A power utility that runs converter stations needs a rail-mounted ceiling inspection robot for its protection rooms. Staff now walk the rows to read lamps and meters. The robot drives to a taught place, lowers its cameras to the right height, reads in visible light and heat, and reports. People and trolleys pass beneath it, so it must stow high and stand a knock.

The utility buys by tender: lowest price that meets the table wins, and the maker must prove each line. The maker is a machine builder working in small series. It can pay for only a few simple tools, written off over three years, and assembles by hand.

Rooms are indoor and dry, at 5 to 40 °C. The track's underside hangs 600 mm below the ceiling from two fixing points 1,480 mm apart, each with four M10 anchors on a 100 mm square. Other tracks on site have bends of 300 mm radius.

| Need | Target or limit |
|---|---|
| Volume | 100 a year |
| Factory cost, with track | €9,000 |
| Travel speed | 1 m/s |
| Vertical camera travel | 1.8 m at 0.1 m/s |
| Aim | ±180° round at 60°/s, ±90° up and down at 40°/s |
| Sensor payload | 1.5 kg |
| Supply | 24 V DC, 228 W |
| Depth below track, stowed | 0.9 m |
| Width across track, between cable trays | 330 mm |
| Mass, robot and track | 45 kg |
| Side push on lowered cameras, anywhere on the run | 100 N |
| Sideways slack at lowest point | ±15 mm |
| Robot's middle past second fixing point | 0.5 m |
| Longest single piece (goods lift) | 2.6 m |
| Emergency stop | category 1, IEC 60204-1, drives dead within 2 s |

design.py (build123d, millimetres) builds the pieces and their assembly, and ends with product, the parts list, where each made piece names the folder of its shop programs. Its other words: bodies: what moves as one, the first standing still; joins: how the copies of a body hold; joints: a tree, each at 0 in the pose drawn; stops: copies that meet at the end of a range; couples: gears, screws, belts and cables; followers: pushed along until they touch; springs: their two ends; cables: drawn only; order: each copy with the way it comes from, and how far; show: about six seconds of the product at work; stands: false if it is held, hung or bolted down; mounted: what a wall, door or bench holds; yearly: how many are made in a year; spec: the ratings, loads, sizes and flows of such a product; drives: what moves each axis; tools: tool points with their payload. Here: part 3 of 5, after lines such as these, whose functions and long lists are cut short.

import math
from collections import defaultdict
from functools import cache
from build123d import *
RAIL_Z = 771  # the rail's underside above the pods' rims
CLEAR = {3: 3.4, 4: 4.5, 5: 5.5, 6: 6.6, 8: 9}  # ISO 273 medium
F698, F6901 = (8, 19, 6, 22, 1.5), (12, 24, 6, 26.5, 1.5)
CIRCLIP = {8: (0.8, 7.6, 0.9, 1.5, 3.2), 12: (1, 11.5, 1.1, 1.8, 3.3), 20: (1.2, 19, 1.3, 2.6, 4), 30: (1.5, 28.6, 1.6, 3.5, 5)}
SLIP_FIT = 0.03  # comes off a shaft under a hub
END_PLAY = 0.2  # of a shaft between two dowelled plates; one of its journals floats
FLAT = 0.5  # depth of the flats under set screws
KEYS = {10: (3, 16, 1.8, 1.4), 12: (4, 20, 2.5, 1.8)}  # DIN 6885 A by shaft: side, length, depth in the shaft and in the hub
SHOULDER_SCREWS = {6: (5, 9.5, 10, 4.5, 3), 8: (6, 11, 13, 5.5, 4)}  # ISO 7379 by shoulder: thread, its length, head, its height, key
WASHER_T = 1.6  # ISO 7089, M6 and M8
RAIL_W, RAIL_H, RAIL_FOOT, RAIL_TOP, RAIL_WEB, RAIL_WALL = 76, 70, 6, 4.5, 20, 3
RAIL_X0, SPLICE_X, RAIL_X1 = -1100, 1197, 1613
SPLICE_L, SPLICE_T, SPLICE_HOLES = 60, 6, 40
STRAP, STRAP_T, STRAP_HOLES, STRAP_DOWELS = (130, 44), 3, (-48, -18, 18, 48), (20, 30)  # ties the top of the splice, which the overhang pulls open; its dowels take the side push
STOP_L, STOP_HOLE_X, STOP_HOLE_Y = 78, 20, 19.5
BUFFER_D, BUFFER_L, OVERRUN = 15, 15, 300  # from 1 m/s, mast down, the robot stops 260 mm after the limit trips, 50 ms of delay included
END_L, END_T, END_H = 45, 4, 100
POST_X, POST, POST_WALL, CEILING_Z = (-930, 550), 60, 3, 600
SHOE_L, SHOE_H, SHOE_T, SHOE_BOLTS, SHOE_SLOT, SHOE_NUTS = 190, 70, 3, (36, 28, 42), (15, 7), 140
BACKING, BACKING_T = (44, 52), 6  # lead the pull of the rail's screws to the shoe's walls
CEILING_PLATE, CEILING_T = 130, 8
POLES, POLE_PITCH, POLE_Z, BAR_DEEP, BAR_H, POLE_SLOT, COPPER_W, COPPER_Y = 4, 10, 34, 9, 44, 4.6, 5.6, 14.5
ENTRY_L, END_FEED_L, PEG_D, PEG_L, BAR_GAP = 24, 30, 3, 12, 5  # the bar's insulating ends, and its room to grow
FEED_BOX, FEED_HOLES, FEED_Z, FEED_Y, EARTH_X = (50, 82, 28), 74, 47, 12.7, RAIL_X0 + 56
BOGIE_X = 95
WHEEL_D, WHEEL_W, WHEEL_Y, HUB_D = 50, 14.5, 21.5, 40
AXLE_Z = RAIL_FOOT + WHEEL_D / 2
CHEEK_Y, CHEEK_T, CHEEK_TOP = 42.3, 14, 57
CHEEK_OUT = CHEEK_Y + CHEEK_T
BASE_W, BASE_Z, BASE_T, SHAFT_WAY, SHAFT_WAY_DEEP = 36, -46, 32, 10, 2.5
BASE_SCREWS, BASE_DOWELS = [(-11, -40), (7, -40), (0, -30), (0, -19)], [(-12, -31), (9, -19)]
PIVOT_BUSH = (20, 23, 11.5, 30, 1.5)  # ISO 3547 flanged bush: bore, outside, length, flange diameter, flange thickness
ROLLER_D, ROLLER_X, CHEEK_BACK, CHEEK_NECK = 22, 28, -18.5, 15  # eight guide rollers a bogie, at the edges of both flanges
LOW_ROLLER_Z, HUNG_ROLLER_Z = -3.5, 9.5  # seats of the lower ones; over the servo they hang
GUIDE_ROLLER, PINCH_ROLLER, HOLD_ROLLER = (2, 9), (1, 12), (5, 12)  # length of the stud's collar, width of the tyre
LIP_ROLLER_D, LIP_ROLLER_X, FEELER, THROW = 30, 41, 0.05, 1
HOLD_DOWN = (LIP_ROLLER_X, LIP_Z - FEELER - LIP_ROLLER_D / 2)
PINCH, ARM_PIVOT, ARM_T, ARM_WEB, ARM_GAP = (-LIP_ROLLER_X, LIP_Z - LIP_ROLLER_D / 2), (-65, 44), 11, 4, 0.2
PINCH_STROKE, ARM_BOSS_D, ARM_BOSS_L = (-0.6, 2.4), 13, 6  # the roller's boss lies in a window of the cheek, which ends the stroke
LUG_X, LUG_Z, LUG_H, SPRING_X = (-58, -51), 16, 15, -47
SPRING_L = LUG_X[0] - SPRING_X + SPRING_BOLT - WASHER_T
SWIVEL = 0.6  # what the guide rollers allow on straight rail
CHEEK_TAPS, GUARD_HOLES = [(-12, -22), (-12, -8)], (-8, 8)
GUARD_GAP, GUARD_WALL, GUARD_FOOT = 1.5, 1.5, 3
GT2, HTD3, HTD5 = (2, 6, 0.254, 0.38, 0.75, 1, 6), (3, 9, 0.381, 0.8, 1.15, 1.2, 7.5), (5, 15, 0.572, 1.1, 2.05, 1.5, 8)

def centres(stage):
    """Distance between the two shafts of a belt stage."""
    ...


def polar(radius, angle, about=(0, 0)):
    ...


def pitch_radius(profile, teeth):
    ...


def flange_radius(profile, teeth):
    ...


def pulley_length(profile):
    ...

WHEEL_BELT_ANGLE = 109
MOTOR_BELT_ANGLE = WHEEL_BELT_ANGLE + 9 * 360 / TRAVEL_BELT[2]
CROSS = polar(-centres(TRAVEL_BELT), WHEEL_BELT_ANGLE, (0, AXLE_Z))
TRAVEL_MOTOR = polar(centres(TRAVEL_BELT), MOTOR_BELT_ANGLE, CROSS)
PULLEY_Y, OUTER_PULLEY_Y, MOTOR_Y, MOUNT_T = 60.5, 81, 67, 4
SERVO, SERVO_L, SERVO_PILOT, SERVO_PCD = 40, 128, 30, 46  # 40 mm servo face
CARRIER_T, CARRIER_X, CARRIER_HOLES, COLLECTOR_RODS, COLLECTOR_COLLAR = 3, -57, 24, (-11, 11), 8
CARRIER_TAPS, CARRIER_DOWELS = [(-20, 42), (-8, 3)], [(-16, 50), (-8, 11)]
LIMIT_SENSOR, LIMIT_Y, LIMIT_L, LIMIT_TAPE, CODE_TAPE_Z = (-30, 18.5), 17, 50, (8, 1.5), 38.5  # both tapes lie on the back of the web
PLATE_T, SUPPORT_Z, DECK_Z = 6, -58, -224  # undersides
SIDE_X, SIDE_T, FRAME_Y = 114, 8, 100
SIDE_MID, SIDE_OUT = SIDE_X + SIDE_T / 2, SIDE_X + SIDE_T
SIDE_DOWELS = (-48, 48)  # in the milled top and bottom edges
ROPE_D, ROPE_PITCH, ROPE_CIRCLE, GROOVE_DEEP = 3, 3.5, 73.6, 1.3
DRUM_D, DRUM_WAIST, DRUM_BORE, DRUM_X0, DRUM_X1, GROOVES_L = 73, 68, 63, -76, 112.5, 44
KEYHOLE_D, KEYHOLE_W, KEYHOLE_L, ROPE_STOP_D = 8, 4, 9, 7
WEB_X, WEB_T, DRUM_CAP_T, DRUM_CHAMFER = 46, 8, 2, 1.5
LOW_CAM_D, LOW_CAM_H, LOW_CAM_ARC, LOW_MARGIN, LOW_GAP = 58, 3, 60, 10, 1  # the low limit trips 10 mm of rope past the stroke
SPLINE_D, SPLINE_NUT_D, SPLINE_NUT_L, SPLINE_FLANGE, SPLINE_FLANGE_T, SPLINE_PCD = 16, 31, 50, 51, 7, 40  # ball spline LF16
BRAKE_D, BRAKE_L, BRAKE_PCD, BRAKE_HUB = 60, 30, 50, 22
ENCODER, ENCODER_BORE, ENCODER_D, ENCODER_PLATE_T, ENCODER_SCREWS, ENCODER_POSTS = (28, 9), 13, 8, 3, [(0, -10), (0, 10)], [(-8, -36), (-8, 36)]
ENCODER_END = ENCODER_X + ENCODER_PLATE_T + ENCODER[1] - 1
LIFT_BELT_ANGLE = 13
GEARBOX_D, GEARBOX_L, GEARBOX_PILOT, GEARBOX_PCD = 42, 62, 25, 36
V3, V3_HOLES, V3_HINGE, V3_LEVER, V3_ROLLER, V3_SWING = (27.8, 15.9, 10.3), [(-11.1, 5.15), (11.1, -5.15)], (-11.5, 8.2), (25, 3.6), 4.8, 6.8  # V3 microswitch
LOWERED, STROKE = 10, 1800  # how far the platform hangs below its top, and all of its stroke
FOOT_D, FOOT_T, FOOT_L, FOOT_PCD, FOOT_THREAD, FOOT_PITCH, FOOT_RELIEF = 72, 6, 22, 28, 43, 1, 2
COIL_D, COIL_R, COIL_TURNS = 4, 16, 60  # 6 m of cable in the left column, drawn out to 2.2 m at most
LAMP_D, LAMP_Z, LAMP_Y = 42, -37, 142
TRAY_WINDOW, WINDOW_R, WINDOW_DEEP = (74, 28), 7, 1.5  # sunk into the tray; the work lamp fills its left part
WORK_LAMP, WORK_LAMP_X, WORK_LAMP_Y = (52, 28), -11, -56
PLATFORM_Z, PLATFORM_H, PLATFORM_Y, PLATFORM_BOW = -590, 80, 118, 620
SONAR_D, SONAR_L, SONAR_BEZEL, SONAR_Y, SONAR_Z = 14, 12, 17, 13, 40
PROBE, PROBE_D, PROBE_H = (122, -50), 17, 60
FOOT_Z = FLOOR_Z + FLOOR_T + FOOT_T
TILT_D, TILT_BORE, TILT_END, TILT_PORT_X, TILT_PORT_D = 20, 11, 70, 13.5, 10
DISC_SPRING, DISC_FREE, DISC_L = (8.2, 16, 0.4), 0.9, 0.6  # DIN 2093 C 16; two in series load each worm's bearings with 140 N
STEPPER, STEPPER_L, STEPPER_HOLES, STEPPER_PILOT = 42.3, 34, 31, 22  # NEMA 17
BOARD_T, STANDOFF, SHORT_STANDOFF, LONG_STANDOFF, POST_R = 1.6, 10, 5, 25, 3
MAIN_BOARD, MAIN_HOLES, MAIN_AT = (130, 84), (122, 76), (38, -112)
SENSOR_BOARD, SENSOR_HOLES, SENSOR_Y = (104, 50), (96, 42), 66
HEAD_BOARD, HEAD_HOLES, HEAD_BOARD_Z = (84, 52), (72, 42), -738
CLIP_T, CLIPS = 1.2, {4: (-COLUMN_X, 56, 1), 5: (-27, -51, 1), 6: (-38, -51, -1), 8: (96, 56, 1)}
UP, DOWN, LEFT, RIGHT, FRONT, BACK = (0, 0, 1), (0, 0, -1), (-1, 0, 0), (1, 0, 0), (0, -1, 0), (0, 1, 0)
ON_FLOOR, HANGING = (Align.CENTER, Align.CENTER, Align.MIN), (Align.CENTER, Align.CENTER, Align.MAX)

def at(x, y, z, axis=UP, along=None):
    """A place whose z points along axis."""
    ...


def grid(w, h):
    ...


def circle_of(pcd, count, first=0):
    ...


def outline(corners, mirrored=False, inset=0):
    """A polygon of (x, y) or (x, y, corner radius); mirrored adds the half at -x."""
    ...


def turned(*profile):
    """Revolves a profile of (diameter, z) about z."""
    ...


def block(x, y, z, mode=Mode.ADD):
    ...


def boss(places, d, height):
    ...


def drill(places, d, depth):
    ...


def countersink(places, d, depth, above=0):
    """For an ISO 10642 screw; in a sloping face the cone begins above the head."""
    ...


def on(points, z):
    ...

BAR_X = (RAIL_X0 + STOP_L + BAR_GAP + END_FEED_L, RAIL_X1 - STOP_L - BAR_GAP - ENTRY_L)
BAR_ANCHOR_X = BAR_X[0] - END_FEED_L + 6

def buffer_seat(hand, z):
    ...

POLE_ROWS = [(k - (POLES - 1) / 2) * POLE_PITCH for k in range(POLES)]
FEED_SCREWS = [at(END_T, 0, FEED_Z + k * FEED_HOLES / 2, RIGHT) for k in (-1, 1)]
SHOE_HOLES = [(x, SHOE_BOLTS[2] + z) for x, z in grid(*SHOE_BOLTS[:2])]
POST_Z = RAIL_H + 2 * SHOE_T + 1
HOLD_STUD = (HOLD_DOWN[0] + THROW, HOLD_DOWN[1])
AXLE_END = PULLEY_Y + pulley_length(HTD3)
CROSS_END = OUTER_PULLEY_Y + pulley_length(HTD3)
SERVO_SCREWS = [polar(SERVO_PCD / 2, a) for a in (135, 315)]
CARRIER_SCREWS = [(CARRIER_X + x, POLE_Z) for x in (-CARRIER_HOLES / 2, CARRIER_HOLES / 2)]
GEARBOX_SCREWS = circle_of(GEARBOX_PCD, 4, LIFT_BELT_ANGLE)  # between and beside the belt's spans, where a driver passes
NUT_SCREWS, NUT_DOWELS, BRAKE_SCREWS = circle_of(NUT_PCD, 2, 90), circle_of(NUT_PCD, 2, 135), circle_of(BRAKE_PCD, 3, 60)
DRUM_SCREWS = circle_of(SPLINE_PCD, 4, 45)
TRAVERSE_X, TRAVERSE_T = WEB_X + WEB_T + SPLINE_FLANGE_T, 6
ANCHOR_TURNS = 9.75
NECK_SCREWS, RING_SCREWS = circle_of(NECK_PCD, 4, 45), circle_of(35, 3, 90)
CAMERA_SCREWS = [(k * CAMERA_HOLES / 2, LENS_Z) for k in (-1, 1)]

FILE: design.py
# Boards


def board(size, holes):
    with BuildPart() as p:
        with BuildSketch():
            RectangleRounded(*size, 2)
            with GridLocations(*holes, 2, 2):
                Circle(1.6, mode=Mode.SUBTRACT)
        extrude(amount=BOARD_T)
    return p.part


def make_main_board():
    return board(MAIN_BOARD, MAIN_HOLES)


def make_sensor_board():
    return board(SENSOR_BOARD, SENSOR_HOLES)


def make_head_board():
    return board(HEAD_BOARD, HEAD_HOLES)


# Standard parts


def socket(z, across, depth):
    with BuildSketch(Plane.XY.offset(z)) as key:
        RegularPolygon(across / 2, 6, major_radius=False)
    extrude(key.sketch, amount=-depth, mode=Mode.SUBTRACT)


def make_cap_screw(d, length):
    head, key = {3: (5.5, 2.5), 4: (7, 3), 5: (8.5, 4), 6: (10, 5), 8: (13, 6)}[d]
    with BuildPart() as p:
        turned((0, -length), (d - 0.7, -length), (d, 0.35 - length), (d, 0), (head, 0), (head, 0.9 * d), (head - 0.2 * d, d), (0, d))
        socket(d, key, 0.55 * d)
    return p.part


def make_button_screw(d, length):
    head, key = {3: (5.7, 2), 4: (7.6, 2.5)}[d]
    with BuildPart() as p:
        turned((0, -length), (d - 0.7, -length), (d, 0.35 - length), (d, 0), (head, 0), (head, 0.08 * d), (0.9 * head, 0.25 * d), (0.5 * head, 0.55 * d), (0, 0.55 * d))
        socket(0.55 * d, key, 0.35 * d)
    return p.part


def make_sunk_screw(d, length):
    with BuildPart() as p:
        turned((0, -length), (d - 0.7, -length), (d, 0.35 - length), (d, -0.62 * d), (2.24 * d, 0), (0, 0))
        socket(0, {3: 2, 4: 2.5, 5: 3}[d], 0.42 * d)
    return p.part


def make_set_screw(d, length):
    with BuildPart() as p:
        turned((0, -length), (0.76 * d, -length), (d, 0.12 * d - length), (d, 0), (0, 0))
        socket(0, d / 2, 0.4 * length)
    return p.part


def make_tapping_screw():
    with BuildPart() as p:
        turned((0, -6.5), (0.4, -6.5), (2.2, -5), (2.2, 0), (4.2, 0), (4.2, 1), (2.8, 1.8), (0, 1.8))
    return p.part


def make_shoulder_screw(d, length):
    size, reach, head, high, key = SHOULDER_SCREWS[d]
    with BuildPart() as p:
        turned((0, -reach), (size - 1, -reach), (size, 0.5 - reach), (size, 0), (d - 0.04, 0), (d - 0.04, length), (head, length), (head, length + high - 0.5), (head - 1, length + high), (0, length + high))
        socket(length + high, key, 0.6 * high)
    return p.part


def make_dowel(d, length):
    with BuildPart() as p:
        Cylinder(d / 2, length, align=ON_FLOOR)
        chamfer(p.edges().filter_by(GeomType.CIRCLE), 0.1 * d)
    return p.part


def make_nut(d, across, height, dome=0):
    with BuildPart() as p:
        with BuildSketch():
            RegularPolygon(across / 2, 6, major_radius=False)
        extrude(amount=height)
        if dome:
            boss([(0, 0, height)], 0.9 * across, dome)
        drill([(0, 0, height + dome)], d, height + dome)
    return p.part


def make_ring(bore, d, height, z=0):
    with BuildPart() as p:
        turned((bore, z), (d, z), (d, z + height), (bore, z + height))
    return p.part


def make_clinch_nut():
    with BuildPart() as p:
        turned((3, -0.9), (4.2, -0.9), (4.2, 0), (6.3, 0), (6.3, 1.5), (3, 1.5))
    return p.part


def make_standoff(height):
    with BuildPart() as p:
        with BuildSketch():
            RegularPolygon(2.75, 6, major_radius=False)
        extrude(amount=height)
        boss([(0, 0, -6)], 3, 6)
        drill([(0, 0, height)], 3, min(7, height - 1))
    return p.part


def make_slot_nut():
    with BuildPart() as p:
        extrude(Plane.YZ * outline([(4.35, -6.4), (6.75, -4), (6.75, 0), (3.9, 0), (3.9, 1.2)], True), amount=11, both=True)
        drill([(0, 0, 2)], 8, 10)
    return p.part


def make_circlip(d):
    t, inner, _, wide, lug = CIRCLIP[d]
    with BuildPart() as p:
        with BuildSketch():
            Circle(inner / 2 + wide)
            Rectangle(3 * lug - 1, inner, align=(Align.CENTER, Align.MAX))
            Circle(inner / 2 + lug, mode=Mode.INTERSECT)
            Circle(inner / 2, mode=Mode.SUBTRACT)
            Rectangle(0.8 * lug, d + lug, align=(Align.CENTER, Align.MAX), mode=Mode.SUBTRACT)
        extrude(amount=t)
    return p.part


def race(size):
    return size[0] + 0.3 * (size[1] - size[0])


def make_inner_ring(size):
    bore, low, high = size[0], size[4] - size[2], size[4]
    with BuildPart() as p:
        turned((bore, low + 0.3), (bore + 0.6, low), (race(size), low), (race(size), high), (bore + 0.6, high), (bore, high - 0.3))
    return p.part


def make_outer_ring(size):
    """Its flange stands on z = 0; balls and seals are drawn as one with it."""
    bore, d, width, flange, t = size
    inner, lip, low = race(size) + 0.1, d - 0.3 * (d - bore), t - width
    with BuildPart() as p:
        turned((inner, low + 0.4), (lip, low + 0.4), (lip, low), (d - 0.6, low), (d, low + 0.3), (d, 0), (flange, 0), (flange, t), (lip, t), (lip, t - 0.4), (inner, t - 0.4))
    return p.part


def make_pivot_bush():
    """Its flange stands on z = 0; it is sold oversize, and takes its size from an H7 bore."""
    bore, d, length, flange, t = PIVOT_BUSH
    with BuildPart() as p:
        turned((bore, t - length), (d - 0.4, t - length), (d + 0.05, t - length + 0.6), (d + 0.05, 0), (flange, 0), (flange, t), (bore + 1.6, t), (bore, t - 0.8))
    return p.part


def make_disc_spring():
    """As fitted; its outer edge stands on z = 0."""
    bore, d, t = DISC_SPRING
    with BuildPart() as p:
        turned((d, 0), (d, t), (bore, DISC_L), (bore, DISC_L - t))
    return p.part


def make_seal(bore, d, w):
    """The air side is z = 0."""
    with BuildPart() as p:
        turned((bore + 2, 0), (d, 0), (d, 0.3 - w), (d - 0.6, -w), (d - 2.6, -w), (d - 2.6, -0.3 * w), (bore + 3.6, -0.3 * w), (bore + 3.6, -0.9 * w), (bore + 1.6, -0.9 * w), (bore, -0.7 * w), (bore + 2, -0.3 * w))
    return p.part


# Drive parts


def key_seat(d, z):
    """A key lies opposite the set screw."""
    return at(KEYS[d][2] - d / 2, 0, z, LEFT, UP)


def make_key(d):
    side, length = KEYS[d][:2]
    with BuildPart() as p:
        with BuildSketch():
            SlotOverall(length, side)
        extrude(amount=side)
    return p.part


def pulley_hub(profile, teeth, bore):
    return min(2 * pitch_radius(profile, teeth) + 2.8, bore + 14)


def make_pulley(profile, teeth, bore, screw):
    """The hub's end is z = 0; the set screw comes in along +x."""
    pitch, width, land, _, tooth, flange, hub = profile
    r, step, face = pitch_radius(profile, teeth), 360 / teeth, width + 1.3
    top, root = r - land, r - land - tooth - 0.1
    with BuildPart() as p:
        boss([(0, 0, 0)], pulley_hub(profile, teeth, bore), hub)
        boss([(0, 0, hub), (0, 0, hub + flange + face)], 2 * flange_radius(profile, teeth), flange)
        extrude(Plane.XY.offset(hub + flange) * outline([polar(radius, (k + part) * step) for k in range(teeth) for radius, part in ((top, -0.35), (root, -0.2), (root, 0.2), (top, 0.35))]), amount=face)
        drill([(0, 0, pulley_length(profile))], bore, pulley_length(profile))
        drill([at(r + 5, 0, hub / 2, RIGHT)], screw, r + 5)
        if bore in KEYS:
            side, _, _, deep = KEYS[bore]
            block((-bore / 2 - deep, 0), (-side / 2, side / 2), (0, pulley_length(profile)), Mode.SUBTRACT)
    return p.part


def make_belt(stage):
    """The small pulley turns about z, the large one lies at +x."""
    (pitch, width, land, back, tooth, _, _), small, large, teeth = stage
    r1, r2, c = pitch_radius(stage[0], small), pitch_radius(stage[0], large), centres(stage)
    lean = math.asin((r2 - r1) / c)
    wrap1, run, wrap2 = r1 * (math.pi / 2 - lean), c * math.cos(lean), r2 * (math.pi / 2 + lean)

    def point(s, h):
        """s along the upper half from the small pulley's far side, h outside the pitch line."""
        if s < wrap1:
            return -(r1 + h) * math.cos(s / r1), (r1 + h) * math.sin(s / r1)
        if s < wrap1 + run:
            return (s - wrap1) * math.cos(lean) - (r1 + h) * math.sin(lean), (s - wrap1) * math.sin(lean) + (r1 + h) * math.cos(lean)
        turn = (wrap1 + run + wrap2 - s) / r2
        return c + (r2 + h) * math.cos(turn), (r2 + h) * math.sin(turn)

    step = (wrap1 + run + wrap2) / (teeth / 2)
    upper = [point((k + part) * step, h) for k in range(teeth // 2) for part, h in ((0.15, -land - tooth), (0.3, -land), (0.7, -land), (0.85, -land - tooth))]
    with BuildPart() as p:
        with BuildSketch():
            with BuildLine():
                a, b = point(wrap1, back), point(wrap1 + run, back)
                ThreePointArc((a[0], -a[1]), (-r1 - back, 0), a)
                Line(a, b)
                ThreePointArc(b, (c + r2 + back, 0), (b[0], -b[1]))
                Line((b[0], -b[1]), (a[0], -a[1]))
            make_face()
            add(outline(upper + [(x, -y) for x, y in upper[::-1]]), mode=Mode.SUBTRACT)
        extrude(amount=width / 2, both=True)
    return p.part


def square_case(side, corner, z0, z1):
    half = side / 2
    extrude(Plane.XY.offset(z0) * outline([(half - corner, -half), (half, corner - half), (half, half - corner), (half - corner, half)], True), amount=z1 - z0)


def servo_case(z):
    """Flange, winding, brake and encoder, behind the face at z."""
    square_case(SERVO, 1, z - 9, z)
    square_case(SERVO - 1, 6, z - 68, z - 9)
    square_case(SERVO, 3, z - 102, z - 68)
    square_case(SERVO - 2, 8, z - SERVO_L, z - 102)


def make_travel_servo():
    with BuildPart() as p:
        servo_case(0)
        boss([(0, 0, 0)], SERVO_PILOT - 0.05, 2.5)
        drill([(0, 0, 2.5)], 8.1, 20)
        drill(on(SERVO_SCREWS, 0), 4, 8)
    return p.part


def make_lift_servo():
    with BuildPart() as p:
        boss([(0, 0, -GEARBOX_L + 14)], GEARBOX_D, GEARBOX_L - 14)
        square_case(GEARBOX_D, 2, -GEARBOX_L, 14 - GEARBOX_L)
        servo_case(-GEARBOX_L)
        boss([(0, 0, 0)], GEARBOX_PILOT, 2)
        drill([(0, 0, 2)], 10.1, 20)
        drill([(x, -y, 0) for x, y in GEARBOX_SCREWS], 4, 9)
    return p.part


def make_stepper():
    with BuildPart() as p:
        square_case(STEPPER, 4.5, -8, 0)
        square_case(STEPPER - 0.6, 6, 9 - STEPPER_L, -8)
        square_case(STEPPER, 4.5, -STEPPER_L, 9 - STEPPER_L)
        boss([(0, 0, 0)], STEPPER_PILOT, 2)
        drill([(0, 0, 2)], 5.1, 19.5)
        drill(on(grid(STEPPER_HOLES, STEPPER_HOLES), 0), 3, 4.5)
    return p.part


GEARBOX_KEY_Z = 22

def make_motor_shaft(d, length):
    with BuildPart() as p:
        turned((0, -17.4), (d, -17.4), (d, length - 0.4), (d - 0.8, length), (0, length))
        block((d / 2 - FLAT, d), (-d, d), (5, length), Mode.SUBTRACT)
        if d in KEYS:
            add(key_seat(d, GEARBOX_KEY_Z) * make_key(d), mode=Mode.SUBTRACT)
    return p.part


def make_tyre():
    """The robot's weight presses it down to WHEEL_D."""
    d = WHEEL_D + 0.3
    with BuildPart() as p:
        turned((HUB_D, WHEEL_Y), (d - 2, WHEEL_Y), (d, WHEEL_Y + 1), (d, WHEEL_Y + WHEEL_W - 1), (d - 2, WHEEL_Y + WHEEL_W), (HUB_D, WHEEL_Y + WHEEL_W))
    return p.part


def roller_journal(collar, width, seat_d=11):
    end = collar + width
    turned((0, 0), (seat_d, 0), (seat_d, collar - 0.1), (8, collar - 0.1), (8, end + 0.1), (11, end + 0.1), (11, end + 1.5), (0, end + 1.5))
    socket(end + 1.5, 3, 3)


def make_roller_stud(size):
    with BuildPart() as p:
        roller_journal(*size)
        turned((0, -9), (5, -9), (6, -8.5), (6, 0), (0, 0))
    return p.part


ECCENTRIC_L = CHEEK_T + 13


def make_eccentric_stud():
    """Its shank lies toward +x; a key in the shank's end turns it, and holds it while the nut is tightened."""
    with BuildPart() as shank:
        turned((0, 0), (7.98, 0), (7.98, CHEEK_T - 1), (8, CHEEK_T - 1), (8, ECCENTRIC_L - 0.6), (6.8, ECCENTRIC_L), (0, ECCENTRIC_L))
        socket(ECCENTRIC_L, 4, 4)
    with BuildPart() as p:
        roller_journal(*HOLD_ROLLER, 15)
        add(at(THROW, 0, 0, DOWN) * shank.part)
    return p.part


def make_roller(d, size):
    low, high = size[0], sum(size)
    with BuildPart() as p:
        turned((8.06, low), (d - 1.5, low), (d, low + 0.8), (d, high - 0.8), (d - 1.5, high), (8.06, high))
    return p.part


SPLINE_END, SPLINE_SHOULDER = -SIDE_OUT - 1 - pulley_length(HTD5), SIDE_X - F6901[4] - END_PLAY / 2
SPLINE_RIBS = circle_of(SPLINE_D, 2, 90)
SPLINE_KEY = Rot(0, 0, LIFT_BELT_ANGLE) * key_seat(F6901[0], SPLINE_END + 13)
BRAKE_END, BRAKE_KEY = SIDE_OUT + BRAKE_L - 1, key_seat(F6901[0], SIDE_OUT + BRAKE_L / 2)


def make_spline_shaft():
    d = F6901[0]
    with BuildPart() as p:
        turned((0, SPLINE_END), (d - 1, SPLINE_END), (d, SPLINE_END + 0.5), (d, -SPLINE_SHOULDER), (SPLINE_D - 1, -SPLINE_SHOULDER), (SPLINE_D, 0.5 - SPLINE_SHOULDER), (SPLINE_D, SPLINE_SHOULDER - 0.5), (SPLINE_D - 1, SPLINE_SHOULDER),
               (d, SPLINE_SHOULDER), (d, BRAKE_END - 0.5), (d - 1, BRAKE_END), (ENCODER_D, BRAKE_END), (ENCODER_D, ENCODER_END - 0.5), (ENCODER_D - 1, ENCODER_END), (0, ENCODER_END))
        drill(on(SPLINE_RIBS, SPLINE_SHOULDER), 3, 2 * SPLINE_SHOULDER)
        with Locations(Rot(0, 0, LIFT_BELT_ANGLE)):
            block((d / 2 - FLAT, d), (-d, d), (SPLINE_END, -SIDE_OUT - 1), Mode.SUBTRACT)
        add([place * make_key(d) for place in (SPLINE_KEY, BRAKE_KEY)], mode=Mode.SUBTRACT)
    return p.part


def make_spline_nut():
    bore, low, flange = SPLINE_D + 0.06, TRAVERSE_X - SPLINE_NUT_L, TRAVERSE_X - SPLINE_FLANGE_T
    with BuildPart() as p:
        turned((bore, low), (SPLINE_NUT_D - 1, low), (SPLINE_NUT_D - 0.02, low + 0.5), (SPLINE_NUT_D - 0.02, flange), (SPLINE_FLANGE, flange), (SPLINE_FLANGE, TRAVERSE_X), (bore, TRAVERSE_X))
        boss(on(SPLINE_RIBS, low + 4), 2.94, SPLINE_NUT_L - 8)  # the rows of balls
        drill(on(DRUM_SCREWS, TRAVERSE_X), CLEAR[4], SPLINE_FLANGE_T)
    return p.part


def make_rope_stud():
    """The foot's top is z = 0. A driver in the slot holds it while a spanner on the nut levels the platform."""
    end = PLATFORM_Z - FOOT_Z - FOOT_L + FOOT_T
    with BuildPart() as p:
        turned((0, end), (5, end), (6, end + 0.5), (6, 8), (7, 9), (7, 30), (5, 33), (0, 33))
        block((-4, 4), (-0.5, 0.5), (end, end + 2), Mode.SUBTRACT)
    return p.part


def make_drum_brake():
    """Its spigot centres it in the bearing's seat."""
    pilot, bore, end = F6901[1] - 0.05, BRAKE_HUB + 0.1, SIDE_OUT + BRAKE_L
    with BuildPart() as p:
        turned((18, SIDE_OUT - 2), (pilot, SIDE_OUT - 2), (pilot, SIDE_OUT), (BRAKE_D, SIDE_OUT), (BRAKE_D, end - 2), (BRAKE_D - 4, end), (bore, end), (bore, SIDE_OUT + 2), (18, SIDE_OUT + 2))
        drill(on(BRAKE_SCREWS, end), CLEAR[4], BRAKE_L)
        drill(on(BRAKE_SCREWS, end), 8, 12)
    return p.part


def make_brake_hub():
    d = F6901[0]
    side, _, _, deep = KEYS[d]
    with BuildPart() as p:
        add(make_ring(d, BRAKE_HUB, BRAKE_L - 3, SIDE_OUT + 2.1))
        block((-d / 2 - deep, 0), (-side / 2, side / 2), (SIDE_OUT, SIDE_OUT + BRAKE_L), Mode.SUBTRACT)
    return p.part


def make_drum_encoder():
    """Its back is z = 0."""
    w, high = ENCODER
    with BuildPart() as p:
        Box(w, w, high, align=ON_FLOOR)
        drill([(0, 0, high)], ENCODER_BORE, high)
        drill([at(x, y, 0, DOWN) for x, y in ENCODER_SCREWS], 3, 5)
    return p.part


def make_buffer():
    with BuildPart() as p:
        turned((0, -10), (4, -10), (4, 0), (BUFFER_D, 0), (BUFFER_D, 1.5), (12.6, BUFFER_L), (0, BUFFER_L))
    return p.part


# Electrical units


def bar_body(x):
    """The conductor bar's section between two x, about the middle of its pole lines; its foot slides in the rail's hooks."""
    web = RAIL_WEB / 2
    block(x, (-web - 2.1, -web - 0.1), (0.15 - BAR_H / 2, BAR_H / 2 - 0.15))
    block(x, (-web - BAR_DEEP, -web - 2), (2.2 - BAR_H / 2, BAR_H / 2 - 2.2))


def poles(x, front=COPPER_Y, wide=COPPER_W, mode=Mode.ADD):
    for z in POLE_ROWS:
        block(x, (-front, 1.6 - COPPER_Y), (z - wide / 2, z + wide / 2), mode)


def bar_ribs(x, way):
    """The sheath's hollow ribs take the pegs of its end pieces"""
    return [at(x, -COPPER_Y, z, way) for z in (-POLE_PITCH, POLE_PITCH)]


def make_conductor_sheath():
    with BuildPart() as p:
        bar_body(BAR_X)
        poles(BAR_X, RAIL_WEB / 2 + BAR_DEEP, POLE_SLOT, Mode.SUBTRACT)
        poles(BAR_X, mode=Mode.SUBTRACT)
        drill(bar_ribs(BAR_X[1], RIGHT), PEG_D - 0.08, BAR_X[1] - BAR_X[0])
    return p.part


COPPER_X = (BAR_X[0] - 10, BAR_X[1] - 0.3)


def make_conductor_copper():
    with BuildPart() as p:
        poles(COPPER_X)
    return p.part


def make_end_feed():
    """Covers the strips' ends, and clamps a core to each."""
    x, front = BAR_X[0] - END_FEED_L, -RAIL_WEB / 2 - BAR_DEEP
    with BuildPart() as p:
        bar_body((x, BAR_X[0]))
        boss([at(BAR_ANCHOR_X, -RAIL_WEB / 2, 0, FRONT)], 10, 1)
        boss(bar_ribs(BAR_X[0], RIGHT), PEG_D, PEG_L)
        poles((COPPER_X[0], BAR_X[0]), mode=Mode.SUBTRACT)
        drill([at(x, -FEED_Y, z, LEFT) for z in POLE_ROWS], 3.2, COPPER_X[0] - x)
        drill([at(COPPER_X[0], front, z, FRONT) for z in POLE_ROWS], 4, 3)  # the terminals' screws
        countersink([at(BAR_ANCHOR_X, front, 0, FRONT)], 3, BAR_DEEP)
    return p.part


def make_entry_cap():
    """Insulates the bar's free end; its flared ramps lift the shoes from the web onto the strips."""
    x0, x1, web = BAR_X[1], BAR_X[1] + ENTRY_L, RAIL_WEB / 2
    ramp = lambda y: outline([(x0, -y), (x1, -web - 0.6), (x1, -RAIL_WEB), (x0, -RAIL_WEB)])
    with BuildPart() as p:
        bar_body((x0, x1))
        extrude(ramp(web + BAR_DEEP), amount=BAR_H / 2 - 2.2, both=True, mode=Mode.SUBTRACT)
        with BuildPart(mode=Mode.SUBTRACT):
            for z in POLE_ROWS:
                extrude(Plane.XZ * outline([(x0, z - POLE_SLOT / 2), (x1, z - 4), (x1, z + 4), (x0, z + POLE_SLOT / 2)]), amount=RAIL_WEB)
            extrude(ramp(COPPER_Y), amount=BAR_H, both=True, mode=Mode.INTERSECT)
        boss(bar_ribs(x0, LEFT), PEG_D, PEG_L)
    return p.part


def make_code_tape():
    with BuildPart() as p:
        block(BAR_X, (RAIL_WEB / 2, RAIL_WEB / 2 + 0.3), (-15, 15))
    return p.part


def make_limit_tape():
    with BuildPart() as p:
        block((-OVERRUN, 2 * BUFFER_L), (-LIMIT_TAPE[0] / 2, LIMIT_TAPE[0] / 2), (0, LIMIT_TAPE[1]))
    return p.part


def make_collector_base():
    with BuildPart() as p:
        block((-18, 18), (-20, 20), (0, 14))
        boss([at(0, y, 0, DOWN) for y in COLLECTOR_RODS], COLLECTOR_COLLAR - SLIP_FIT, CARRIER_T)
        drill([(0, y, 14) for y in COLLECTOR_RODS], 6.1, 14 + CARRIER_T)
        drill([at(k * CARRIER_HOLES / 2, 0, 0, DOWN) for k in (-1, 1)], 4, 8)
    return p.part


def make_collector_shoes():
    tip = CHEEK_OUT - COPPER_Y
    with BuildPart() as p:
        boss([(0, y, -8) for y in COLLECTOR_RODS], 6, 37)
        block((-12, 12), (-19, 19), (28, 34))
        for y in POLE_ROWS:
            extrude(Plane.XZ.offset(-y) * outline([(20, 32), (20, tip - 5), (9, tip)], True), amount=1.2, both=True)  # the ramps ride onto the web's end
    return p.part


def make_code_reader():
    with BuildPart() as p:
        block((-18, 18), (-15, 15), (0, 20))
        fillet(p.edges().filter_by(Axis.Z), 3)
        block((-12, 12), (-6, 6), (19, 20), Mode.SUBTRACT)
        drill([at(k * CARRIER_HOLES / 2, 0, 0, DOWN) for k in (-1, 1)], 4, 8)
    return p.part


def make_module(size, holes, d, across=False):
    """A boxed unit with a fixing flange at two ends."""
    w, h, high = size
    with BuildPart() as p:
        block((-w / 2, w / 2), (-h / 2, h / 2), (0, 2))
        block((-w / 2 + 9 * across, w / 2 - 9 * across), (-h / 2 + 9 * (not across), h / 2 - 9 * (not across)), (0, high))
        drill([(k * holes / 2 * across, k * holes / 2 * (not across), 2) for k in (-1, 1)], CLEAR[d], 2)
    return p.part


def make_block_sensor():
    with BuildPart() as p:
        block((-4, 4), (-3.5, 3.5), (0, 2))
        block((-4, 18), (-3.5, 3.5), (1.5, 7.5))
        drill([(0, 0, 7.5)], 5.9, 3.5)
        drill([(0, 0, 4)], 3.2, 4)
    return p.part


def make_slack_switch():
    length, high, t = V3
    with BuildPart() as p:
        Box(length, high, t, align=ON_FLOOR)
        fillet(p.edges().filter_by(Axis.Z), 1)
        with Locations(*[(*V3_HINGE, z) for z in (1.2, t - 1.2)]):
            Box(3, 2.4, 2.4)
        drill([(*V3_HINGE, t - 1)], 1.5, t - 2)
        drill(on(V3_HOLES, t), 3.1, t)
        block((-9.25, -8.75), (-high / 2 - 8, 0), (t / 2 - 2.4, t / 2 + 2.4))  # common
        block((0, length / 2 + 8), (-1.75, -1.25), (t / 2 - 2.4, t / 2 + 2.4))  # normally open
    return p.part


def make_slack_lever():
    (x, y), (length, high), middle = V3_HINGE, V3_LEVER, V3[2] / 2
    with BuildPart() as p:
        boss([(x, y, 1.05)], 1.4, V3[2] - 2.1)
        block((x, x + length + 1), (y + 0.4, y + 0.9), (middle - 2.2, middle + 2.2))
        block((x + length - 1, x + length + 1), (y + 0.4, y + high), (middle - 2.2, middle + 2.2))
        boss([(x + length, y + high, middle - 1.6)], V3_ROLLER, 3.2)
    return p.part


def make_barrel(d, length, rim=0):
    """A round sensor or lamp whose face is z = 0."""
    with BuildPart() as p:
        boss([(0, 0, -length)], d, length)
        if rim:
            drill([(0, 0, 0)], d - 2 * rim, 0.6)
    return p.part


def make_sonar():
    """Its bezel lies on the wall at z = 0."""
    with BuildPart() as p:
        turned((0, -SONAR_L), (SONAR_D - 0.2, -SONAR_L), (SONAR_D - 0.2, 0), (SONAR_BEZEL, 0), (SONAR_BEZEL, 0.5), (SONAR_BEZEL - 1, 1), (SONAR_D - 2, 1), (SONAR_D - 4, -0.6), (0, -0.6))
    return p.part


def make_status_lamp():
    with BuildPart() as p:
        turned((0, -20), (30, -20), (30, 0), (LAMP_D, 0), (LAMP_D, 1), (LAMP_D - 2, 2), (0, 2))
        with BuildSketch(Plane.XZ):
            with BuildLine():
                Polyline((0, 5), (0, 2), (LAMP_D / 2 - 3, 2))
                RadiusArc((LAMP_D / 2 - 3, 2), (0, 5), -56)
            make_face()
        revolve(axis=Axis.Z)
    return p.part


def make_probe():
    with BuildPart() as p:
        turned((0, -12), (12, -12), (12, 0), (PROBE_D, 0), (PROBE_D, PROBE_H - 3), (PROBE_D - 5, PROBE_H), (0, PROBE_H))
    return p.part


def make_work_lamp():
    with BuildPart() as p:
        with BuildSketch():
            RectangleRounded(*WORK_LAMP, WINDOW_R)
        extrude(amount=10)
    return p.part


def make_hole_plug():
    with BuildPart() as p:
        turned((0, -3), (8, -3), (8.6, -2), (8.6, 0), (11, 0), (10.4, 1), (0, 1))
    return p.part


def make_grommet():
    d, deep = TILT_PORT_D + 0.3, (TILT_D - TILT_BORE) / 2 - FLAT
    with BuildPart() as p:
        turned((8.5, -deep), (d, -deep), (d, 0), (12.5, 0), (12.5, 1.5), (9.5, 1.5), (7, 0), (7, 1 - deep))
    return p.part


def make_cable_gland():
    with BuildPart() as p:
        turned((0, -7), (12, -7), (12, 0), (16, 0), (16, 1), (12.4, 1), (12.4, 10), (15, 10), (15, 18), (11, 21), (0, 21))
        with BuildSketch(Plane.XY.offset(1), Plane.XY.offset(10)):
            RegularPolygon(7.5, 6, major_radius=False)
        extrude(amount=4)
        drill([(0, 0, 21)], COIL_D, 28)
    return p.part


def make_cable_clip(d):
    """The cable runs along y above x = 0."""
    r, t = d / 2, CLIP_T
    with BuildPart() as p:
        with BuildSketch(Plane.XZ):
            Rectangle(r + 13, 2 * t, align=(Align.MIN, Align.MIN))
            with Locations((0, r + t)):
                Circle(r + t)
                Circle(r, mode=Mode.SUBTRACT)
        extrude(amount=5, both=True)
        drill([(r + 8, 0, 2 * t)], 4.4, 2 * t)
    return p.part


def make_earth_lug():
    with BuildPart() as p:
        turned((8.4, 0), (12, 0), (12, 0.8), (8.4, 0.8))
        block((5, 12), (-2, 2), (0, 0.8))
        boss([at(11, 0, 2, RIGHT)], 4.9, 10.5)
    return p.part


RING_FLANGE_T, RING_L, ROTOR_L = 2.4, 26, 12


def make_slip_ring():
    with BuildPart() as p:
        turned((0, 0), (44.5, 0), (44.5, RING_FLANGE_T), (22, RING_FLANGE_T), (22, RING_L), (0, RING_L))
        drill([at(0, 0, 0, DOWN)], 7.9, 20)
        drill(on(RING_SCREWS, RING_FLANGE_T), 5.4, RING_FLANGE_T)
    return p.part


def make_camera(length, lens):
    """Its front flange lies on z = 0."""
    with BuildPart() as p:
        block((-27, 27), (-18, 18), (-5, 0))
        boss([(0, 0, -26)], lens, 22)
        block((-19, 19), (-21, 21), (4 - length, -25))
        block((-6, 6), (-2.5, 2.5), (-length, -25))  # the keyed socket
        drill([(0, 0, 0)], lens - 10, 2)
        drill([(x, 0, 0) for x, _ in CAMERA_SCREWS], 3, 5)
    return p.part


# Where each copy sits, what it moves with, and the order in which it goes in.
# Set screws, the worms' nuts, and all screws and studs of the bogies, the winch and the columns go in with medium threadlocker.

WORLD = Pos(0, 0, RAIL_Z)
PLACES, BODIES, JOINS, JOINTS, COUPLES = defaultdict(list), defaultdict(list, rail=[]), [], [], []
ORDER, GROUPS, FOLLOWERS, SPRINGS, STOPS = [], [], [], [], []


def world(x, y, z):
    return [round(x, 3), round(y, 3), round(z + RAIL_Z, 3)]


def heading(place, way=UP):
    return [round(v, 5) for v in (place * Pos(*way)).position - place.position]


def new(piece, body, place):
    PLACES[piece].append(WORLD * place)
    BODIES[body].append(f"{piece}-{len(PLACES[piece])}")
    return BODIES[body][-1]


def step(copies, way=None, travel=40, **more):
    (GROUPS[-1] if GROUPS else ORDER).append({"put": copies, **({"from": list(way), "travel": travel} if way else {}), **more})


def fit(piece, body, place, way=UP, travel=40, **held):
    """One copy, which comes in from its own direction way; held names a join and the other copy."""
    copy = new(piece, body, place)
    step([copy], way and heading(place, way), travel)
    JOINS.extend([copy, other, how] for how, other in held.items())
    return copy


def first(piece, body, place):
    return fit(piece, body, place, None)


def screws(piece, body, places, travel=25):
    copies = [new(piece, body, place) for place in places]
    step(copies, heading(places[0]), travel)
    return copies


def aside():
    GROUPS.append([])


def bring(name, way, travel):
    """Ends the group that was built aside, and puts it in."""
    steps = GROUPS.pop()
    (GROUPS[-1] if GROUPS else ORDER).append({"group": name, "steps": steps})
    step(["@" + name], way, travel)


def joint(name, on_body, place, kind="hinge", moves=None, **more):
    JOINTS.append({"name": name, "type": kind, "on": on_body, "moves": moves or name, "at": world(*place.position), "axis": heading(place), **more})


def unit(fixed, moving, way=UP, travel=40):
    """The two parts of a bought unit, each (piece, body, place)."""
    copies = [new(*fixed), new(*moving)]
    step(copies, way and heading(fixed[2], way), travel)
    return copies


def bearing(size, place, housing, outer_body, inner_body, travel=12):
    outer, inner = unit((f"{size} outer ring", outer_body, place), (f"{size} inner ring", inner_body, place), travel=travel)
    JOINS.append([outer, housing, "press"])
    return inner


def pressed(rings, shaft):
    JOINS.extend([ring, shaft, "press"] for ring in rings)


def circlip(d, body, place, shaft):
    return fit(f"Circlip {d}", body, place, travel=50, snap=shaft)


def pulley(piece, body, place, profile, bore, way, screw=(4, 5)):
    copy = fit(piece, body, place, way, 45)
    fit("Set screw M{}x{}".format(*screw), body, place * at(bore / 2 - FLAT + screw[1], 0, profile[6] / 2, RIGHT), travel=10)
    return copy


def belt(piece, body, place, small, large, follows, drive):
    copy = new(piece, body, place)
    step([copy], in_place="wound")  # endless: it is slid on together with its pulleys
    COUPLES.append({"follows": follows, "drive": drive, "between": [small, large], "belt": copy})


def belt_plane(profile):
    return profile[5] + (profile[1] + 1.3) / 2


def standoffs(board_piece, body, place, holes):
    """A board on four standoffs, which stand on the plane of place."""
    screws("Standoff M3x10", body, [place * Pos(x, y, 0) for x, y in grid(*holes)], 10)
    copy = fit(board_piece, body, place * Pos(0, 0, STANDOFF))
    screws("Cap screw M3x6", body, [place * Pos(x, y, STANDOFF + BOARD_T) for x, y in grid(*holes)], 10)
    return copy


def block_sensor(piece, body, place):
    fit(piece, body, place)
    fit("Cap screw M3x10", body, place * Pos(0, 0, 4), travel=15)


def clip(d, body, z, way=UP):
    x, y, side = CLIPS[d]
    clip_at(d, body, at(x, y, z, way, (side, 0, 0)))


def clip_at(d, body, place):
    fit(f"Cable clip {d}", body, place, travel=15)
    fit("Cap screw M4x8", body, place * Pos(d / 2 + 8, 0, 2 * CLIP_T), travel=15)


def inserts(piece, body, places, cover):
    JOINS.extend([insert, cover, "press"] for insert in screws(piece, body, places))  # knurled, and set hot


def dowels(piece, body, places, holder):
    pressed(screws(piece, body, places), holder)


def coil_spring(piece, place, length, moving, fixed):
    SPRINGS.append({"copy": fit(piece, fixed, place), "from": [moving, world(*place.position)], "to": [fixed, world(*(place * Pos(0, 0, length)).position)]})


def slot_nuts(places, way, travel):
    step([new("Slot nut", "rail", at(x, 0, RAIL_H - RAIL_TOP)) for x in places], way, travel)


def lay_track():
    first("Long rail", "rail", at(SPLICE_X, 0, 0, UP, LEFT))
    for x in POST_X[::-1]:
        slot_nuts([x - SHOE_NUTS / 2, x + SHOE_NUTS / 2], LEFT, x - RAIL_X0 + SHOE_NUTS)
    slot_nuts([EARTH_X], LEFT, 100)
    fit("Short rail", "rail", at(SPLICE_X, 0, 0), RIGHT)
    slot_nuts([SPLICE_X + x for x in STRAP_HOLES], RIGHT, RAIL_X1 - SPLICE_X + STRAP[0])
    fit("Splice strap", "rail", at(SPLICE_X, 0, RAIL_H))
    screws("Cap screw M8x14", "rail", [at(SPLICE_X + x, 0, RAIL_H + STRAP_T) for x in STRAP_HOLES])
    splice = at(SPLICE_X, 0, 0, DOWN)
    fit("Splice plate", "rail", splice)
    screws("Sunk screw M5x12", "rail", [splice * Pos(x, y, SPLICE_T) for x, y in grid(SPLICE_HOLES, SPLICE_HOLES)])
    for side, holder in ((-1, "Long rail-1"), (1, "Short rail-1")):
        dowels("Dowel 4x12", "rail", [at(SPLICE_X + side * STRAP_DOWELS[0] / 2, k * STRAP_DOWELS[1] / 2, RAIL_H - RAIL_TOP) for k in (-1, 1)], holder)
    for k, x in enumerate(POST_X):
        fit("Hanger shoe", "rail", at(x, 0, RAIL_H))
        for piece, z in (("Backing plate", 0), ("Cap screw M8x20", BACKING_T)):
            screws(piece, "rail", [at(x + side * SHOE_NUTS / 2, 0, RAIL_H + SHOE_T + z) for side in (-1, 1)])
        aside()
        post = first("Hanger post", "rail", at(x, 0, POST_Z))
        fit("Ceiling plate", "rail", at(x, 0, CEILING_Z - CEILING_T), weld=post)  # MIG fillet all round
        step([new("Post spacer", "rail", at(x + u, POST / 2 - POST_WALL, RAIL_H + z, FRONT)) for u, z in SHOE_HOLES], DOWN, SHOE_H)
        bring(f"hanger {k + 1}", UP, 90)
        for piece, way, travel in (("Cap screw M6x80", FRONT, 90), ("Lock nut M6", BACK, 25)):
            seats = [at(x + u, way[1] * (POST / 2 + SHOE_T), RAIL_H + z, way) for u, z in SHOE_HOLES]
            screws("Washer M6", "rail", seats)
            screws(piece, "rail", [s * Pos(0, 0, WASHER_T) for s in seats], travel)
    sheath, copper, feed, entry = (new(piece, "rail", at(0, 0, POLE_Z)) for piece in ("Conductor sheath", "Conductor copper", "End feed", "Entry cap"))
    step([sheath, copper, feed, entry], RIGHT, RAIL_X1 - RAIL_X0)
    pressed([feed, entry], sheath)
    fit("Sunk screw M3x12", "rail", at(BAR_ANCHOR_X, -RAIL_WEB / 2 - BAR_DEEP, POLE_Z, FRONT))
    fit("Code tape", "rail", at(0, 0, CODE_TAPE_Z), BACK, glue="Long rail-1")
    for x, way in zip(TRAVEL, (LEFT, RIGHT)):  # south face out at the left end, north face out at the right
        fit("Limit tape", "rail", at(x - BOGIE_X - LIMIT_SENSOR[0], RAIL_WEB / 2, LIMIT_SENSOR[1], BACK, way), glue="Long rail-1")


def close_rail(end, cap, buffer_z):
    for piece, hand in (("Left stop", 1), ("Right stop", -1)):
        aside()
        first(piece, "rail", end)
        fit("Buffer", "rail", end * buffer_seat(hand, buffer_z))
        bring(f"{piece} at the {cap}", heading(end, RIGHT), STOP_L + 20)
    fit(cap, "rail", end, RIGHT, 60)
    screws("Cap screw M6x40", "rail", [end * Pos(-STOP_HOLE_X, k * STOP_HOLE_Y, END_H - 10) for k in (-1, 1)], 50)


def feed_rail(end):
    close_rail(end, "Feed cap", PINCH[1])
    fit("Feed box", "rail", end * at(END_T, 0, FEED_Z, RIGHT))
    screws("Cap screw M4x8", "rail", [end * s * Pos(0, 0, 2) for s in FEED_SCREWS])
    for piece, z in (("Toothed washer M8", 0), ("Earth lug", 0.8), ("Cap screw M8x12", 1.6)):
        fit(piece, "rail", at(EARTH_X, 0, RAIL_H + z, UP, BACK))


def build_bogie(name, frame, driven):
    def across(x, y, z, side, angle=0):
        """A place on an axis across the rail that looks to that side, with its x at angle."""
        return frame * at(x, y, z, (0, side, 0), (polar(1, angle)[0], 0, polar(1, angle)[1]))

    def roller(stud, tyre, size, body, word, place, **way):
        copies = [new(stud, body, place), new(tyre, f"{name} {word} roller", place)]
        step(copies, **way or {"way": heading(place), "travel": 30})
        joint(f"{name} {word} roller", body, place * Pos(0, 0, size[0] + size[1] / 2))
        return copies[1]

    def guides(side, word):
        for end, x in (("inner", -ROLLER_X), ("outer", ROLLER_X)):
            for level, z, way in (("lower", HUNG_ROLLER_Z, DOWN) if driven and x < 0 else ("lower", LOW_ROLLER_Z, UP), ("upper", CHEEK_TOP, UP)):  # the key reaches a standing one through the upper one's hole
                place = frame * at(x, side * (CHEEK_Y + CHEEK_T / 2), z, way)
                roller("Roller stud", "Guide roller", GUIDE_ROLLER, name, f"{word} {level} {end}", place, path=[heading(place, (0, 0, 10)), heading(frame, (x, 0, 0))])

    def pinch(side, word):
        arm, face, middle = f"{word} pinch arm", CHEEK_Y - ARM_GAP, CHEEK_Y + CHEEK_T / 2
        fit(f"{word.title()} pinch arm", arm, across(0, side * (face - ARM_T), 0, -1), (0, 0, side))
        fit("Washer M8", name, across(ARM_PIVOT[0], side * CHEEK_OUT, ARM_PIVOT[1], side))
        fit("Arm pivot", arm, across(ARM_PIVOT[0], side * face, ARM_PIVOT[1], side))
        swing = [round(math.degrees(rise / (PINCH[0] - ARM_PIVOT[0])), 1) for rise in PINCH_STROKE]
        joint(arm, name, across(ARM_PIVOT[0], side * middle, ARM_PIVOT[1], -1), range=swing)
        tyre = roller("Pinch stud", "Pinch roller", PINCH_ROLLER, arm, f"{word} pinch", across(PINCH[0], side * (face - ARM_WEB), PINCH[1], -side))
        bolt, spring = (frame * at(x, side * middle, LUG_Z, LEFT) for x in (SPRING_X, LUG_X[0]))
        coil_spring("Pinch spring", spring, SPRING_L, arm, name)
        fit("Washer M6", name, spring * Pos(0, 0, SPRING_L))
        fit("Spring bolt", name, bolt, travel=50)
        FOLLOWERS.append({"joint": arm, "between": [tyre, "Long rail-1", "Short rail-1"], "toward": 1})

    def hold_down(side, word):
        roller("Eccentric stud", "Hold-down roller", HOLD_ROLLER, name, f"{word} hold-down", across(HOLD_DOWN[0], side * CHEEK_Y, HOLD_DOWN[1], -side))
        for piece, y in (("Washer M8", CHEEK_OUT), ("Lock nut M8", CHEEK_OUT + WASHER_T)):
            fit(piece, name, across(HOLD_STUD[0], side * y, HOLD_STUD[1], side), travel=20)

    aside()
    base = first("Bogie base", name, frame * Pos(0, 0, BASE_Z))
    for z, way in ((BASE_Z + BASE_T, UP), (BASE_Z, DOWN)):
        fit("Pivot bush", name, frame * at(0, 0, z, way), travel=15, press=base)
    cross_rings, wheels = [], {}
    for side, word in ((-1, "front"), (1, "rear")):
        wheel = f"{name} {word} wheel"
        dowels("Dowel 4x20", name, [across(x, side * (CHEEK_Y - 10), z, side) for x, z in BASE_DOWELS], base)
        aside()
        cheek = first("Drive cheek" if driven else "Bogie cheek", name, across(0, -CHEEK_Y if side < 0 else CHEEK_OUT, 0, -1))
        rings = [bearing("F6901", across(0, side * CHEEK_Y, AXLE_Z, -side), cheek, name, wheel)]
        axle = across(0, 0, AXLE_Z, side, WHEEL_BELT_ANGLE)
        aside()
        hub = first("Wheel hub", wheel, axle)
        tyre = fit("Tyre", wheel, across(0, 0, AXLE_Z, side, -90), DOWN, glue=hub)
        bring(wheel, heading(axle, DOWN), 50)  # a tube through the empty seat backs the inner ring
        rings.append(bearing("F6901", across(0, side * CHEEK_OUT, AXLE_Z, side), cheek, name, wheel, 35))  # by a sleeve on both rings, with hub and cheek on the anvil
        pressed(rings, hub)
        circlip(12, wheel, axle * Pos(0, 0, CHEEK_OUT + F6901[4]), hub)
        joint(wheel, name, across(0, side * (CHEEK_Y + CHEEK_T / 2), AXLE_Z, 1))
        wheels[side] = wheel, tyre, axle
        if driven:
            cross_rings.append(bearing("F698", across(CROSS[0], side * CHEEK_OUT, CROSS[1], side), cheek, name, "cross shaft"))
        guides(side, word)
        if driven:
            pinch(side, word)
        else:
            hold_down(side, word)
            dowels("Dowel 4x12", name, [across(x, side * (CHEEK_OUT + CARRIER_T - 11), z, side) for x, z in CARRIER_DOWELS], cheek)
        bring(f"{name} {word} side", heading(frame, (0, side, 0)), 40)
        screws("Cap screw M5x25", name, [across(x, side * CHEEK_OUT, z, side) for x, z in BASE_SCREWS], 30)
        if not (driven and side > 0):
            COUPLES.append({"follows": wheel, "drive": "travel", "between": ["Long rail-1", tyre], "friction": True})
        if not driven:
            aside()
            first("Carrier plate", name, across(0, -CHEEK_OUT if side < 0 else CHEEK_OUT + CARRIER_T, 0, -1))
            place = across(CARRIER_X, side * CHEEK_OUT, POLE_Z, -side)
            if side > 0:
                unit(("Collector base", name, place), ("Collector shoes", "collector", place))
                joint("collector", name, place * Pos(0, 0, 15), "slide", range=[-12, 7])
            else:
                fit("Code reader", name, place)
                limit = lambda y, way: across(LIMIT_SENSOR[0], side * y, LIMIT_SENSOR[1], way * side)
                fit("Travel limit", name, limit(LIMIT_Y, -1), DOWN)
                fit("Sensor nut", name, limit(CHEEK_OUT, -1), travel=15)
                fit("Sensor nut", name, limit(CHEEK_OUT + CARRIER_T, 1), travel=25)
            screws("Cap screw M4x10", name, [across(x, side * (CHEEK_OUT + CARRIER_T), z, side) for x, z in CARRIER_SCREWS])
            bring(f"{word} carrier", heading(frame, (0, side, 0)), 50)
            screws("Cap screw M4x12", name, [across(x, side * (CHEEK_OUT + CARRIER_T), z, side) for x, z in CARRIER_TAPS])
    if driven:
        axis = lambda y, side: across(CROSS[0], y, CROSS[1], side, WHEEL_BELT_ANGLE + 180)
        shaft = fit("Cross shaft", "cross shaft", axis(0, -1), travel=160)
        pressed(cross_rings, shaft)
        joint("cross shaft", name, axis(0, 1))
        aside()
        first("Motor mount", name, across(0, -CHEEK_OUT, 0, -1))
        motor = across(TRAVEL_MOTOR[0], -MOTOR_Y, TRAVEL_MOTOR[1], -1)
        rotor = across(TRAVEL_MOTOR[0], -MOTOR_Y, TRAVEL_MOTOR[1], -1, MOTOR_BELT_ANGLE)
        unit(("Travel servo", name, motor), ("Travel servo shaft", "travel motor", rotor), DOWN)
        joint("travel motor", name, across(TRAVEL_MOTOR[0], -MOTOR_Y, TRAVEL_MOTOR[1], 1))
        screws("Cap screw M4x10", name, [motor * Pos(x, y, MOUNT_T) for x, y in SERVO_SCREWS])
        pinion = pulley("Pulley 3M 16", "travel motor", rotor * Pos(0, 0, OUTER_PULLEY_Y - HTD3[6] - MOTOR_Y), HTD3, 8, UP)
        bring("travel drive", heading(frame, LEFT), 60)
        screws("Washer M4", name, [across(x, -MOTOR_Y - MOUNT_T, z, -1) for x, z in CHEEK_TAPS])
        screws("Cap screw M4x25", name, [across(x, -MOTOR_Y - MOUNT_T - 0.8, z, -1) for x, z in CHEEK_TAPS], 30)
        for side, (wheel, tyre, axle) in wheels.items():
            circlip(8, "cross shaft", axis(side * (CHEEK_OUT + F698[4]), side), shaft)
            small = pulley("Pulley 3M 16", "cross shaft", axis(side * AXLE_END, -side), HTD3, 8, DOWN)
            large = pulley("Pulley 3M 44", wheel, axle * at(0, 0, AXLE_END, DOWN), HTD3, 8, DOWN, (4, 8))
            place = across(CROSS[0], side * (PULLEY_Y + belt_plane(HTD3)), CROSS[1], side, WHEEL_BELT_ANGLE)
            belt("Travel belt", name, place, *((small, large, "cross shaft", wheel) if side < 0 else (large, small, wheel, "cross shaft")))
        large = pulley("Pulley 3M 44", "cross shaft", axis(-CROSS_END, 1), HTD3, 8, DOWN, (4, 8))
        belt("Travel belt", name, across(TRAVEL_MOTOR[0], -OUTER_PULLEY_Y - belt_plane(HTD3), TRAVEL_MOTOR[1], -1, MOTOR_BELT_ANGLE + 180), pinion, large, "travel motor", "cross shaft")
        for piece, side in (("Front guard", -1), ("Rear guard", 1)):
            fit(piece, name, across(0, side * CHEEK_OUT, 0, -1), (0, 0, -side), 65)
            screws("Cap screw M4x10", name, [frame * Pos(x, side * (CHEEK_Y + CHEEK_T / 2), CHEEK_TOP + GUARD_FOOT) for x in GUARD_HOLES])
    bring(name, UP, 40)
    # It swivels 18.5 degrees each way on a bend of 300 mm radius; this run is straight, and allows only the rollers' play
    joint(f"{name} swivel", "carriage", frame * Pos(0, 0, BASE_Z + BASE_T / 2), moves=name, range=[-SWIVEL, SWIVEL])


ROPE_STOP_R = math.sqrt(DRUM_BORE**2 - ROPE_STOP_D**2) / 2
ANCHOR_ANGLE, PAY_OUT = 180 + 360 * ANCHOR_TURNS, math.pi * ROPE_CIRCLE / 360  # mm of rope a degree
LOW_TRIP = (STROKE - LOWERED + LOW_MARGIN) / PAY_OUT
LOW_FACE = DRUM_X0 - DRUM_CAP_T - LOW_CAM_H - LOW_TRIP * ROPE_PITCH / 360 - LOW_GAP


def side_dowels(x, plate):
    for z, way in ((SUPPORT_Z, UP), (DECK_Z + PLATE_T, DOWN)):
        dowels("Dowel 3x12", "carriage", [at(x, y, z, way) * Pos(0, 0, -6.5) for y in SIDE_DOWELS], plate)
